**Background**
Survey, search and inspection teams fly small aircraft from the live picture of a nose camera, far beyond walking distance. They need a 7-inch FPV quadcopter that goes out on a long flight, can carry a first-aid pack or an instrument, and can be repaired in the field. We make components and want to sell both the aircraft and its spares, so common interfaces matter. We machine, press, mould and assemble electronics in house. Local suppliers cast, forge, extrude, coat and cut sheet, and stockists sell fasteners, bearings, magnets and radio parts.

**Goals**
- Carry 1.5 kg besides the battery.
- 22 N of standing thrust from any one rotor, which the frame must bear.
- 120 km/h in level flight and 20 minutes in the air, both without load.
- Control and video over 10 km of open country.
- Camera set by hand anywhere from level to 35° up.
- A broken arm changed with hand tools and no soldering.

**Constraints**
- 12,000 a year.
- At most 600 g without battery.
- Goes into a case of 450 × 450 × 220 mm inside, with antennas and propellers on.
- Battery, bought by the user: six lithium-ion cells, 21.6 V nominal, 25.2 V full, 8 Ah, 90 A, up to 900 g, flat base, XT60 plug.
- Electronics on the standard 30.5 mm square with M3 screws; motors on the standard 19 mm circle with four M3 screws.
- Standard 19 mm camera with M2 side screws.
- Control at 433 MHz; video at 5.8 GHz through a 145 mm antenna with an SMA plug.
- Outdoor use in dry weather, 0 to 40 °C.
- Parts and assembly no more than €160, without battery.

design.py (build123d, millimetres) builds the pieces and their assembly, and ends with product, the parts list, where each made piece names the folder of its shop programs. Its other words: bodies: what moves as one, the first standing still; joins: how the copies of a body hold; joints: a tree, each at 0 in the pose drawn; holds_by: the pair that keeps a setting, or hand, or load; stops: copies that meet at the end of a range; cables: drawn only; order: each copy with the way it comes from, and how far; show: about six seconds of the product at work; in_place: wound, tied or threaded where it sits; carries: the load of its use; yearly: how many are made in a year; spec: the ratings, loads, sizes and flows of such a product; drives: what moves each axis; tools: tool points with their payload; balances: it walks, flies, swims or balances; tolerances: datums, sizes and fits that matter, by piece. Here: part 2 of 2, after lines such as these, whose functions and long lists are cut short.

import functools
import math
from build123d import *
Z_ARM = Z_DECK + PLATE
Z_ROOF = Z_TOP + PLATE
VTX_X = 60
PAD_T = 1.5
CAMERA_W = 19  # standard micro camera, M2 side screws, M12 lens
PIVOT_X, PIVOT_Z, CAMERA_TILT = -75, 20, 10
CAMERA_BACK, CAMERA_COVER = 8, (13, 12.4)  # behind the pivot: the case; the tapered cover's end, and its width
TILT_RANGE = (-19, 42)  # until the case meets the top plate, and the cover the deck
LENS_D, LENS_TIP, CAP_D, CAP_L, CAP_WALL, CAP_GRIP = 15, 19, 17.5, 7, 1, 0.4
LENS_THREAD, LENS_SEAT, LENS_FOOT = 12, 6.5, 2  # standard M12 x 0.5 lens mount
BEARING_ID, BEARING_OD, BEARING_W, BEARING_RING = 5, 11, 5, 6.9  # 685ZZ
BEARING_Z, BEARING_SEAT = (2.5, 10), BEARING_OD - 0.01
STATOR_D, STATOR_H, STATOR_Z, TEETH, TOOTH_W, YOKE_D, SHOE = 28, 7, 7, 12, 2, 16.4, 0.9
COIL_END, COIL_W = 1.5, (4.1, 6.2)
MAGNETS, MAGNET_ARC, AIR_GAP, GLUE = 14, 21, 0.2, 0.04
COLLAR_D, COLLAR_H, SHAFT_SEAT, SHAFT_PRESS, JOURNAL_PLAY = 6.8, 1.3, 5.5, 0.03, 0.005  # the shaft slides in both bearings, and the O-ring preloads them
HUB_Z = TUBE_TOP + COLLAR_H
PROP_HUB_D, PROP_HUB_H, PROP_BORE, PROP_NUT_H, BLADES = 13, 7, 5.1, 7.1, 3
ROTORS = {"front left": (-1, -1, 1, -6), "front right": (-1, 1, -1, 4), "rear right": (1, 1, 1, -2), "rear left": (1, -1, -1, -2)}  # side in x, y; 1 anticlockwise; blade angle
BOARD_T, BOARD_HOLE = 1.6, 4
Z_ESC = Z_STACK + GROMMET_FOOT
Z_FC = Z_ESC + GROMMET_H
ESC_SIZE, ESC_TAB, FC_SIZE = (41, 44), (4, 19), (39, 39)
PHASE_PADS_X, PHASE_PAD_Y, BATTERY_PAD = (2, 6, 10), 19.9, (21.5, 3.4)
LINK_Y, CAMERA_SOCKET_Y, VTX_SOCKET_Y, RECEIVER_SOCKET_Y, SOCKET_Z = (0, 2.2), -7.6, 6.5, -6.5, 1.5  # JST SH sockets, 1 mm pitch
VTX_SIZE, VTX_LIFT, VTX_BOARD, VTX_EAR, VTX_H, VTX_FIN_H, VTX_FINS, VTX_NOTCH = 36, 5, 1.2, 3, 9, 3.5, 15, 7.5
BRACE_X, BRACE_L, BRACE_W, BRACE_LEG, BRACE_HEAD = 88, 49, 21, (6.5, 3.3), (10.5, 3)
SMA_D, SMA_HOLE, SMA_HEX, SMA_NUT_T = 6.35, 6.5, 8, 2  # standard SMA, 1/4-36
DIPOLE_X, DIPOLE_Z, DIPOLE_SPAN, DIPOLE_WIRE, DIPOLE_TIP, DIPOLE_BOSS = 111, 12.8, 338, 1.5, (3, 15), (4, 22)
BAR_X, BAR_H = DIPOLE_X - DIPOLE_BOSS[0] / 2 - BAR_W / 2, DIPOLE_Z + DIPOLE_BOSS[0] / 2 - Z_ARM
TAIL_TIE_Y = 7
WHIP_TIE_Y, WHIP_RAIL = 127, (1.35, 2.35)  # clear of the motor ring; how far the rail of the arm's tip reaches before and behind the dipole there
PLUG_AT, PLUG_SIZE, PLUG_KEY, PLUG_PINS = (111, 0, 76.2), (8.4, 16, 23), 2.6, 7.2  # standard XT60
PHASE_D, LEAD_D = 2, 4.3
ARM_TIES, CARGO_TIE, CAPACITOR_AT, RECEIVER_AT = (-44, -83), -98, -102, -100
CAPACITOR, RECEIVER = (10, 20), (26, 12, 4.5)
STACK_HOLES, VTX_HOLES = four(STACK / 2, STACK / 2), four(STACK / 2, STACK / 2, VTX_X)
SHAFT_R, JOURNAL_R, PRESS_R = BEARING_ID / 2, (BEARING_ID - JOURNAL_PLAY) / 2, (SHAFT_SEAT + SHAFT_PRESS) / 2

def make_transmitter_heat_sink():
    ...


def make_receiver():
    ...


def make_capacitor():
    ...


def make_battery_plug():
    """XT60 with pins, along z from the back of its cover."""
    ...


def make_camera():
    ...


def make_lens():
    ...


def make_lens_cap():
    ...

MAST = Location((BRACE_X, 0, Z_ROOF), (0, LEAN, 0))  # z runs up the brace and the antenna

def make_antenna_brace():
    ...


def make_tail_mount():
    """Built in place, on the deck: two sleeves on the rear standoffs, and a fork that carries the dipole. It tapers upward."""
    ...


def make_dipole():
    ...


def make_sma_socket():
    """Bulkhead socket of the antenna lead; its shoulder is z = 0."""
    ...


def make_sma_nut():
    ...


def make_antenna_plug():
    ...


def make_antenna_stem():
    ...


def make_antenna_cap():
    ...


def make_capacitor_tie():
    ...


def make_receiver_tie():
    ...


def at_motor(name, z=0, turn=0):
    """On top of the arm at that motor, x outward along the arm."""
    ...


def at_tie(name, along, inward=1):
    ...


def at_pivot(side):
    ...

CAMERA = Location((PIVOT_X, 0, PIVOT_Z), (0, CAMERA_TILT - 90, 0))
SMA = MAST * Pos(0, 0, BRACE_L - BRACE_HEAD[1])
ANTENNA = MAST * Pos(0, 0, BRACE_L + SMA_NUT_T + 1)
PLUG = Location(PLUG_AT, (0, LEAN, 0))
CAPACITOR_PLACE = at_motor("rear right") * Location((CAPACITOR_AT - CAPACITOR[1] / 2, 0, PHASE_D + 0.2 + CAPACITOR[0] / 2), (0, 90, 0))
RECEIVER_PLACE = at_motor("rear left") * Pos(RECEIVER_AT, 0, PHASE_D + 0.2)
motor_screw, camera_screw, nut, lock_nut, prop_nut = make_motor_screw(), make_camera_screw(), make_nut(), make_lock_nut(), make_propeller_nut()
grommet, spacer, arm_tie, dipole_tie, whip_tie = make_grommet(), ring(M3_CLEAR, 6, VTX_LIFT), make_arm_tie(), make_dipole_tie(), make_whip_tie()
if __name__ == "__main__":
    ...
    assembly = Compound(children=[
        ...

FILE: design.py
        Location((VTX_X, 0, Z_ARM + VTX_LIFT)) * make_transmitter_heat_sink(),  # Transmitter heat sink-1
        *[Location((*p, Z_ARM + VTX_LIFT + VTX_EAR)) * lock_nut for p in VTX_HOLES],  # Transmitter nut
        CAMERA * make_camera(),  # Camera-1
        CAMERA * make_lens(),  # Camera lens-1
        CAMERA * Pos(0, 0, LENS_TIP + CAP_WALL - CAP_L) * make_lens_cap(),  # Lens cap-1
        *[at_pivot(side) * camera_screw for side in (1, -1)],  # Camera screw, nylon patch
        Location((0, 0, 0)) * make_tail_mount(),  # Tail mount-1
        Location((DIPOLE_X, 0, DIPOLE_Z), (90, 0, 0)) * make_dipole(),  # Dipole antenna-1
        *[Location(Plane((BAR_X, y, Z_ARM), (0, 1, 0), (1, 0, 0))) * dipole_tie for y in (TAIL_TIE_Y, -TAIL_TIE_Y)],  # Dipole tie
        *[Location((DIPOLE_X, y, Z_ARM), (0, 0, -90)) * whip_tie for y in (WHIP_TIE_Y, -WHIP_TIE_Y)],  # Whip tie
        MAST * make_antenna_brace(),  # Antenna brace-1
        SMA * make_sma_socket(),  # SMA socket-1
        SMA * Pos(0, 0, BRACE_HEAD[1]) * make_sma_nut(),  # SMA nut-1
        ANTENNA * make_antenna_plug(),  # Video antenna plug-1
        ANTENNA * make_antenna_stem(),  # Video antenna stem-1
        ANTENNA * make_antenna_cap(),  # Video antenna cap-1
        PLUG * make_battery_plug(),  # Battery plug-1
        CAPACITOR_PLACE * make_capacitor(),  # Capacitor-1
        at_tie("rear right", CARGO_TIE, -1) * make_capacitor_tie(),  # Capacitor tie-1
        RECEIVER_PLACE * make_receiver(),  # Receiver-1
        at_tie("rear left", CARGO_TIE, -1) * make_receiver_tie(),  # Receiver tie-1
        *[at_tie(name, along) * arm_tie for name in ROTORS for along in ARM_TIES],  # Arm tie
    ])


# ---- Product ----
def copies(piece, *numbers):
    return [f"{piece}-{n}" for n in numbers]


def thread(male, d, pitch, start, end):
    return {"male": male, "d": d, "pitch": pitch, "from": start, "to": end}


def carbon(folder):
    return {"folder": folder, "material": "phenolic laminate", "finish": "#2b2d32 plastic"}


def bought(name, finish, material=None, grams=None, **more):
    return {"bought": name, "finish": finish, **({"material": material} if material else {}), **({"grams": grams} if grams else {}), **more}


def button(length):
    return bought(f"ISO7380 M3x{length}", "blackened steel")


STATOR = "wound stator 2807, 12 slots, 28 x 7 mm, 1300 KV, 25.2 V 45 A, sensorless brushless motor"
TRANSMITTER = "video transmitter 5.8 GHz 2.5 W, 7 to 26 V, with heat sink"
FPV_CAMERA = "analog FPV camera 19 mm, 2000 TVL, 5 V 0.7 W, M12 lens"
VIDEO_ANTENNA = "antenna 5.8 GHz RHCP 3 dBi, 145 mm, SMA plug"
SMA_PITCH = 25.4 / 36
PIECES = {
    "Deck": carbon("deck"), "Under plate": carbon("under_plate"), "Nose lip": carbon("nose_lip"), "Tail lip": carbon("tail_lip"),
    "Top plate": carbon("top_plate"), "Arm": carbon("arm"), "Camera plate": carbon("camera_plate"),
    "Battery pad": {"folder": "battery_pad", "material": "rubber EPDM", "finish": "#3a3b3f rubber"},
    "Long standoff": {"folder": "long_standoff", "material": "aluminium 6061-T6", "finish": "aluminium"},
    "Short standoff": {"folder": "short_standoff", "material": "aluminium 6061-T6", "finish": "aluminium"},
    "Motor base": {"folder": "motor_base", "material": "aluminium 7075-T6", "finish": "aluminium"},
    "Rotor bell": {"folder": "rotor_bell", "material": "aluminium 7075-T6", "finish": "#77797f anodised"},
    "Rotor flux ring": {"folder": "flux_ring", "material": "mild steel S235", "finish": "#35363b paint"},
    "Motor shaft": {"folder": "motor_shaft", "material": "stainless steel 420", "finish": "stainless steel"},
    "Propeller CCW": {"folder": "propeller_ccw", "material": "PA6-GF30", "finish": "#5c5a5b plastic"},
    "Propeller CW": {"folder": "propeller_cw", "material": "PA6-GF30", "finish": "#5c5a5b plastic"},
    "Antenna brace": {"folder": "antenna_brace", "material": "PA6", "finish": "black plastic"},
    "Tail mount": {"folder": "tail_mount", "material": "TPU", "finish": "#b4bcc4 plastic"},
    "Speed controller": {"folder": "speed_controller", "material": "FR4", "finish": "#2a2140 plastic"},
    "Flight controller": {"folder": "flight_controller", "material": "FR4", "finish": "#b5222c plastic"},
    "Stator core": bought(STATOR, "#2f4a3c paint", "electrical steel M270-35A", 13),
    "Stator winding": bought(STATOR, "copper", "copper", 10),
    "Rotor magnet": bought("arc magnet N52H, 7 x 5.5 x 1.4", "nickel", "neodymium magnet", 0.4),
    "Bearing outer ring": bought("BEARING 685", "steel"), "Bearing inner ring": bought("BEARING 685", "steel"),  # shielded
    "Shaft O-ring": bought("ORING 5x1", "black rubber"), "Shaft washer": bought("ISO7089 M3", "brass"),
    "Shaft screw, thread lock": button(6), "Top screw, thread lock": bought("ISO10642 M3x8", "blackened steel"), "Lip screw, thread lock": button(10), "Brace screw, thread lock": button(10),
    "Arm screw, thread lock": button(16), "Transmitter screw": button(16), "Stack screw, thread lock": button(25),
    "Motor screw, thread lock": bought("ISO4762 M3x8", "blackened steel"), "Camera screw, nylon patch": bought("ISO4762 M2x6", "blackened steel"),
    "Arm nut": bought("ISO10511 M3", "blackened steel"), "Stack nut": bought("ISO10511 M3", "blackened steel"),
    "Transmitter nut": bought("ISO10511 M3", "zinc steel"), "Stack base nut": bought("ISO4032 M3", "blackened steel"),
    "Propeller nut": bought("flanged lock nut M5, nylon insert, DIN 6926", "zinc steel", "steel", 1.8, threads=[thread(False, 5, 0.8, [0, 0, 0], [0, 0, PROP_NUT_H])]),
    "Grommet": bought("damping grommet M3 for a 4 mm board hole", "#e6c832 rubber", "silicone", 0.2),
    "Transmitter spacer": bought("round spacer M3 x 5, bore 3.2, outside 6, nylon", "black plastic", "PA6", 0.1),
    "Video transmitter": bought(TRANSMITTER, "#1d1d20 plastic", "FR4", 7), "Transmitter heat sink": bought(TRANSMITTER, "black anodised", "aluminium 6063-T6", 17),
    "Camera": bought(FPV_CAMERA, "black plastic", "ABS", 5, threads=[thread(False, LENS_THREAD, 0.5, [0, 0, LENS_SEAT], [0, 0, LENS_FOOT - 0.7]),
                     *[thread(False, 2, 0.4, [0, s * CAMERA_W / 2, 0], [0, s * (CAMERA_W / 2 - 4), 0]) for s in (1, -1)]]),
    "Camera lens": bought(FPV_CAMERA, "black anodised", "aluminium and glass", 4, threads=[thread(True, LENS_THREAD, 0.5, [0, 0, LENS_SEAT], [0, 0, LENS_FOOT])]),
    "Lens cap": bought("push-on lens cap 15 mm", "#34353b plastic", "TPE", 0.7),
    "Receiver": bought("control receiver 433 MHz, 5 V 0.5 W, sleeved", "#b9bfb6 plastic", "FR4", 3),
    "Dipole antenna": bought("half-wave dipole antenna 433 MHz with coaxial lead", "black plastic", "sleeved wire", 5),
    "SMA socket": bought("SMA bulkhead socket on an MMCX lead", "brass", "brass", 3, threads=[thread(True, SMA_D, SMA_PITCH, [0, 0, 0], [0, 0, 10.5])]),
    "SMA nut": bought("SMA panel nut 1/4-36", "brass", "brass", 0.4, threads=[thread(False, SMA_D, SMA_PITCH, [0, 0, 0], [0, 0, SMA_NUT_T])]),
    "Video antenna plug": bought(VIDEO_ANTENNA, "brass", "brass", 3, threads=[thread(False, SMA_D, SMA_PITCH, [0, 0, 0], [0, 0, 4.5])]),
    "Video antenna stem": bought(VIDEO_ANTENNA, "black plastic", "semi-rigid coaxial cable", 5),
    "Video antenna cap": bought(VIDEO_ANTENNA, "#d81e34 plastic", "PC", 3),
    "Battery plug": bought("battery connector XT60, 60 A, with cover", "#e9c23c plastic", "PA6", 4),
    "Capacitor": bought("electrolytic capacitor 1000 uF 35 V, low ESR, 10 x 20", "#2f7d52 plastic", "aluminium", 2.8),
    "Arm tie": bought("nylon cable tie 3.6 mm, drawn tight", "black plastic", "PA6", 0.3), "Dipole tie": bought("nylon cable tie 3.6 mm, drawn tight", "black plastic", "PA6", 0.3),
    "Capacitor tie": bought("nylon cable tie 2.5 mm, drawn tight", "white plastic", "PA6", 0.2), "Receiver tie": bought("nylon cable tie 2.5 mm, drawn tight", "#d5d8d2 plastic", "PA6", 0.2),
    "Whip tie": bought("nylon cable tie 2.5 mm, drawn tight", "black plastic", "PA6", 0.2),
}


def lead(d, finish, points, first=None, last=None, on=None):
    """A cable through the points; first and last are its directions at the ends, and on names the body of its first point."""
    p = [Vector(q) for q in points]
    ways = [(p[k] - p[k - 1]).normalized() + (p[k + 1] - p[k]).normalized() for k in range(1, len(p) - 1)]
    ways = [Vector(first or p[1] - p[0]), *ways, Vector(last or p[-1] - p[-2])]
    return {"d": d, "finish": finish, "through": [[on if on and not k else "frame", list(q), list(w.normalized())] for k, (q, w) in enumerate(zip(p, ways))]}


def spot(place, *point):
    return (place * Pos(*point)).position


def phase_lead(name, k):
    """From the winding along the arm, between nut and standoff, and over the speed controller to its pad."""
    sx, sy = ROTORS[name][:2]
    v, lie, pad, lane = k * PHASE_D, PHASE_D / 2 + 0.05, PHASE_PADS_X[k + 1], 8.7 + k * PHASE_D
    arm = [(-10.5, v, STATOR_Z - COIL_END - 0.6), (-15, v, 2.4), (-22, v, lie), (-60, v, lie), (-106, v, lie), (-118.5, v - 0.6, lie + 0.6)]
    points = [spot(at_motor("rear right"), *p) for p in arm]
    points += [Vector(16.5, lane, Z_ESC + BOARD_T + 2.2), Vector(pad, 17.2, Z_ESC + BOARD_T + 1.9), Vector(pad, PHASE_PAD_Y + 0.8, Z_ESC + BOARD_T + lie)]
    cable = lead(PHASE_D, "black rubber", [(sx * p.X, sy * p.Y, p.Z) for p in points], last=(0, sy, -0.1))
    for point in cable["through"][2:5]:
        point[2][2] = 0  # flat on the arm
    cable["through"][-3][2], cable["through"][-2][2] = [-sx, 0, 0], [0, sy, -0.15]
    return cable


def loom(colours, points, first, last, on=None):
    """Signal wires side by side, at the sockets' pitch."""
    return [lead(0.9, f"{colour} rubber", [Vector(p) + Vector(0, k - (len(colours) - 1) / 2, 0) for p in points], first, last, on) for k, colour in enumerate(colours)]


def put(names, way=(0, 0, 1), travel=40):
    return {"put": [names] if isinstance(names, str) else names, "from": list(way), "travel": travel}


def every(piece, count):
    return copies(piece, *range(1, count + 1))


def magnets(n):
    return copies("Rotor magnet", *range((n - 1) * MAGNETS + 1, n * MAGNETS + 1))


def bearing(n):
    return [f"Bearing outer ring-{n}", f"Bearing inner ring-{n}"]


def motor_steps(n):
    """Both bearings are pressed into the bare base by their outer rings; the rotor then slides in, and comes out again once its screw is off."""
    rotor = [{"put": [f"Rotor flux ring-{n}"]}, put(f"Rotor bell-{n}"), put(magnets(n), DOWN), put(f"Motor shaft-{n}", DOWN)]
    return [{"put": [f"Motor base-{n}"]}, put(bearing(2 * n - 1), DOWN), put(bearing(2 * n)), put([f"Stator core-{n}", f"Stator winding-{n}"]),
            {"group": f"rotor {n}", "steps": rotor}, put(f"@rotor {n}"),
            *[put(f"Shaft {piece}-{n}", DOWN) for piece in ("O-ring", "washer", "screw, thread lock")]]


DOWN, MAST_WAY = (0, 0, -1), tuple(MAST.z_axis.direction)
NUMBER = {name: k + 1 for k, name in enumerate(ROTORS)}
PROPELLER = dict(zip(ROTORS, ("Propeller CCW-1", "Propeller CW-1", "Propeller CCW-2", "Propeller CW-2")))
ROTOR_PIECES = ("Rotor bell", "Rotor flux ring", "Motor shaft", "Shaft O-ring", "Shaft washer", "Shaft screw, thread lock", "Propeller nut")
ESC_TOP, FC_PORT, FC_EDGE = Z_ESC + BOARD_T, Z_FC + BOARD_T + SOCKET_Z, FC_SIZE[0] / 2
VTX_PORT = Z_ARM + VTX_LIFT - 1.6

# Supply rails
#   21.6 V (25.2 V full), 90 A: six-cell pack, sold separately -> XT60 -> two 12 AWG leads -> speed controller, with the capacitor across its pads.
#   Each motor: three 18 AWG phase leads from its own bridge of the speed controller, 45 A peak; position from the back EMF, no encoder or brake.
#   21.6 V, 1 A: speed controller -> eight-wire link (two pins for each pole, four throttle lines) -> flight controller -> four wires -> video transmitter.
#   5 V, 1 A: the flight controller's converter -> camera (three wires) and receiver (four wires). 3.3 V, 0.3 A: processor, gyro and barometer on that board.
#   Heat: the speed controller loses about 7 W in a loaded hover and 27 W at 90 A, and needs the rotors' wash to shed them.
#   Current: the speed controller reports it over the throttle lines; after a burst the flight controller holds the pack to 60 A, the XT60's rating.
#   Stopping: the radio's disarm switch and the lost-signal failsafe stop the bridges; pulling the XT60 isolates all. There is no switch or fuse.
CABLES = [
    *[phase_lead(name, k) for name in ROTORS for k in (-1, 0, 1)],
    *[lead(LEAD_D, finish, [(BATTERY_PAD[0], side * BATTERY_PAD[1], ESC_TOP + LEAD_D / 2), (34, side * 2.4, 23), (48, side * 2.2, 33.5), (80, side * 2.4, 53), spot(PLUG, 0, side * PLUG_PINS / 2, 0)], (1, 0, 0.2), MAST_WAY)
      for side, finish in ((-1, "#c8283c rubber"), (1, "black rubber"))],
    lead(1.6, "#1f4a4a rubber", [spot(CAPACITOR_PLACE, 0, 2.5, 0), (26.5, 14, 19), (24.4, 8.6, 17.8), (23, 5.6, ESC_TOP + 0.9)]),
    lead(1.6, "#c8283c rubber", [spot(CAPACITOR_PLACE, 0, -2.5, 0), (29, 10.5, 23), (25.5, 3, 23.2), (23.6, -4.3, 21), (23, -6.6, ESC_TOP + 0.9)]),
    *loom(("green", "yellow", "white", "white", "black", "black", "red", "red"),
          [(-ESC_SIZE[0] / 2, LINK_Y[0], ESC_TOP + SOCKET_Z), (-25.5, sum(LINK_Y) / 2, (ESC_TOP + SOCKET_Z + FC_PORT) / 2), (-FC_EDGE, LINK_Y[1], FC_PORT)], (-1, 0, 0), (1, 0, 0)),
    *loom(("yellow", "black", "red"), [spot(CAMERA, 0, 0, -CAMERA_COVER[0] - 1), (-52, -3, 14), (-46, -5, 18), (-43, -4.5, 24.5), (-34, -3.5, 27.5), (-FC_EDGE, CAMERA_SOCKET_Y, FC_PORT)], (1, 0, -0.2), (1, 0, 0), "camera"),
    *loom(("red", "black", "yellow", "white"), [(FC_EDGE, VTX_SOCKET_Y, FC_PORT), (25.5, 7.6, 20), (28, 7.2, 15.8), (32.5, 3.2, 13.2), (38, 0.5, 12.8), (VTX_X - 17.25, 0, VTX_PORT)], (1, 0, 0), (1, 0, -0.1)),
    *loom(("red", "black", "white", "green"), [(FC_EDGE, RECEIVER_SOCKET_Y, FC_PORT), (25.5, -10, 21), spot(RECEIVER_PLACE, -RECEIVER[0] / 2, -1.5, RECEIVER[2] / 2)], (1, 0, 0), (0.57, -0.82, -0.1)),
    lead(1.2, "black rubber", [spot(RECEIVER_PLACE, -RECEIVER[0] / 2 + 2, RECEIVER[1] / 2, RECEIVER[2] / 2), (41, -10.8, 12), (46, -8, 8.2), (52, -7, 7.5), (60, -6, 7.4), (80, -3, 7.8), (92, -1.5, 8.5), (102, 0, DIPOLE_Z),
                               (DIPOLE_X - DIPOLE_BOSS[0] / 2, 0, DIPOLE_Z)], last=(1, 0, 0)),
    lead(1.4, "#55565a rubber", [(VTX_X + 17.5, 0, VTX_PORT), (88, 0.5, 11), (95, 0.5, 17), (101, 0, 21.5), (110, 0, 22), (116.5, 0, 29.5), (110, 0, 39), (103.5, 0, 47.5), spot(SMA, 0, 0, -14)], (1, 0, 0), MAST_WAY),
]
SPIN = 2880
THRUST = 22  # newtons of one rotor at 45 A
product = {
    "name": "7-inch FPV quadcopter",
    "yearly": 12000,
    "pieces": PIECES,
    "bodies": {"frame": ["Deck-1"], "camera": ["Camera-1", "Camera lens-1", "Lens cap-1", *every("Camera screw, nylon patch", 2)],
               **{f"{name} rotor": [*[f"{piece}-{n}" for piece in ROTOR_PIECES], *magnets(n), *copies("Bearing inner ring", 2 * n - 1, 2 * n), PROPELLER[name]] for name, n in NUMBER.items()}},
    "joins": [
        *[join for n in NUMBER.values() for join in (
            [f"Bearing outer ring-{2 * n - 1}", f"Motor base-{n}", "press"], [f"Bearing outer ring-{2 * n}", f"Motor base-{n}", "press"],
            [f"Stator core-{n}", f"Motor base-{n}", "glue"], [f"Rotor bell-{n}", f"Rotor flux ring-{n}", "glue"], [f"Motor shaft-{n}", f"Rotor bell-{n}", "press"],
            *[[magnet, f"Rotor flux ring-{n}", "glue"] for magnet in magnets(n)], *[[strap, f"Arm-{n}", "tie"] for strap in copies("Arm tie", 2 * n - 1, 2 * n)])],
        ["Battery pad-1", "Top plate-1", "glue"], ["Lens cap-1", "Camera lens-1", "press"],
        ["Capacitor tie-1", "Arm-3", "tie"], ["Capacitor tie-1", "Capacitor-1", "tie"], ["Receiver tie-1", "Arm-4", "tie"], ["Receiver tie-1", "Receiver-1", "tie"],
        *[[strap, held, "tie"] for strap in every("Dipole tie", 2) for held in ("Tail mount-1", "Dipole antenna-1")],
        *[[strap, held, "tie"] for strap, tip in (("Whip tie-1", "Arm-3"), ("Whip tie-2", "Arm-4")) for held in (tip, "Dipole antenna-1")]],
    "joints": [
        *[{"name": f"{name} rotor", "type": "hinge", "on": "frame", "moves": f"{name} rotor", "at": list(at_motor(name, STATOR_Z).position), "axis": [0, 0, 1]} for name in ROTORS],
        {"name": "camera tilt", "type": "hinge", "on": "frame", "moves": "camera", "at": [PIVOT_X, 0, PIVOT_Z], "axis": [0, 1, 0], "range": [a - CAMERA_TILT for a in TILT_RANGE],
         "holds_by": ["Camera-1", "Camera plate-1"]}],  # its two screws clamp it; it is set by hand, against that friction
    # 7.3 mN m an ampere: 20 A lasting, 45 A peak; with the propeller 20,500 rpm standing, 22,000 in flight
    "drives": [{"joint": f"{name} rotor", "by": [f"Stator core-{n}", f"Rotor flux ring-{n}"], "rated": 0.15, "peak": 0.33, "speed": 22000 * 6, "brake": False} for name, n in NUMBER.items()],
    "stops": [{"joint": "camera tilt", "at": a - CAMERA_TILT, "between": ["Camera-1", plate]} for a, plate in zip(TILT_RANGE, ("Top plate-1", "Deck-1"))],
    "tools": [{"on": "Battery pad-1", "at": [0, 0, Z_ROOF + PAD_T], "payload_kg": 1.5}],
    "balances": True,
    "cables": CABLES,
    "order": [
        {"put": ["Deck-1"]}, put(every("Stack screw, thread lock", 4), DOWN), put(every("Stack base nut", 4)),
        put(every("Transmitter screw", 4), DOWN), put(every("Transmitter spacer", 4)), put(["Video transmitter-1", "Transmitter heat sink-1"]), put(every("Transmitter nut", 4)),
        put("Under plate-1", DOWN), *[put(arm) for arm in every("Arm", 4)], put(every("Arm screw, thread lock", 8), DOWN), put(every("Arm nut", 4)), put(every("Short standoff", 4)),
        put(["Nose lip-1", "Tail lip-1"], DOWN), put(every("Lip screw, thread lock", 4), DOWN), put(every("Long standoff", 4)),
        # The dipole's whips are bent and threaded through the eyes from between the prongs
        {"group": "tail", "steps": [{"put": ["Tail mount-1"]}, put("Dipole antenna-1", (0, 1, 0), DIPOLE_SPAN), {"put": every("Dipole tie", 2), "in_place": "tied"}]}, put("@tail"),
        *[step for n in NUMBER.values() for step in ({"group": f"motor {n}", "steps": motor_steps(n)}, put(f"@motor {n}"))], put(every("Motor screw, thread lock", 16), DOWN),
        {"group": "speed controller", "steps": [{"put": ["Speed controller-1"]}, put(copies("Grommet", 1, 2, 3, 4), DOWN, 10)]}, put("@speed controller"), put("Battery plug-1"), put("Capacitor-1"),
        {"group": "flight controller", "steps": [{"put": ["Flight controller-1"]}, put(copies("Grommet", 5, 6, 7, 8), DOWN, 10)]}, put("@flight controller"), put(every("Stack nut", 4)), put("Receiver-1"),
        {"group": "camera", "steps": [{"put": ["Camera-1", "Camera lens-1"]}, put("Lens cap-1", CAMERA.z_axis.direction), put("Camera plate-1", (0, 1, 0)), put("Camera plate-2", (0, -1, 0)),
                                      put("Camera screw, nylon patch-1", (0, 1, 0)), put("Camera screw, nylon patch-2", (0, -1, 0))]}, put("@camera"),
        {"put": [*every("Arm tie", 8), "Capacitor tie-1", "Receiver tie-1", *every("Whip tie", 2)], "in_place": "tied"},
        put("Top plate-1", travel=20), put(every("Top screw, thread lock", 6), travel=15), put("Battery pad-1", travel=10),
        {"group": "mast", "steps": [{"put": ["Antenna brace-1"]}, put("SMA socket-1", -Vector(MAST_WAY), 14), put("SMA nut-1", MAST_WAY)]}, put("@mast", (1, 0, 0)), put(every("Brace screw, thread lock", 2), travel=15),
        put(["Video antenna plug-1", "Video antenna stem-1", "Video antenna cap-1"], MAST_WAY), put(list(PROPELLER.values())), put(every("Propeller nut", 4))],
    "show": [{"move": {"camera tilt": 30}, "seconds": 1},
             *[{"move": {f"{name} rotor": ROTORS[name][2] * turns * SPIN for name in ROTORS}, "seconds": 2, "steady": True} for turns in (0.25, 1)],
             {"move": {"camera tilt": 0}, "seconds": 1}],
    "carries": [{"on": ["Battery pad-1"], "newtons": 24}],
    "tolerances": {
        "Motor base": {"features": [{"at": [0, 0, z + BEARING_W / 2], "d": BEARING_SEAT, "size": "JS7"} for z in BEARING_Z]},
        "Rotor bell": {"features": [{"at": [SHAFT_SEAT / 2, 0, HUB_Z + 2], "size": "H7"}]},
        "Motor shaft": {"features": [{"at": [JOURNAL_R, 0, BEARING_Z[0] + 2], "size": "h5"}, {"at": [PRESS_R, 0, HUB_Z + 2], "size": "js6"}]}},
    "spec": {"grams": 500, "volts": 21.6, "use": "outdoor", "loads": [{"on": "Propeller nut-1", "newtons": THRUST, "way": [0, 0, 1]}],
             "mates": [["Deck-1", "holes 30.5"], ["Arm-1", "PCD 19"]]},
}
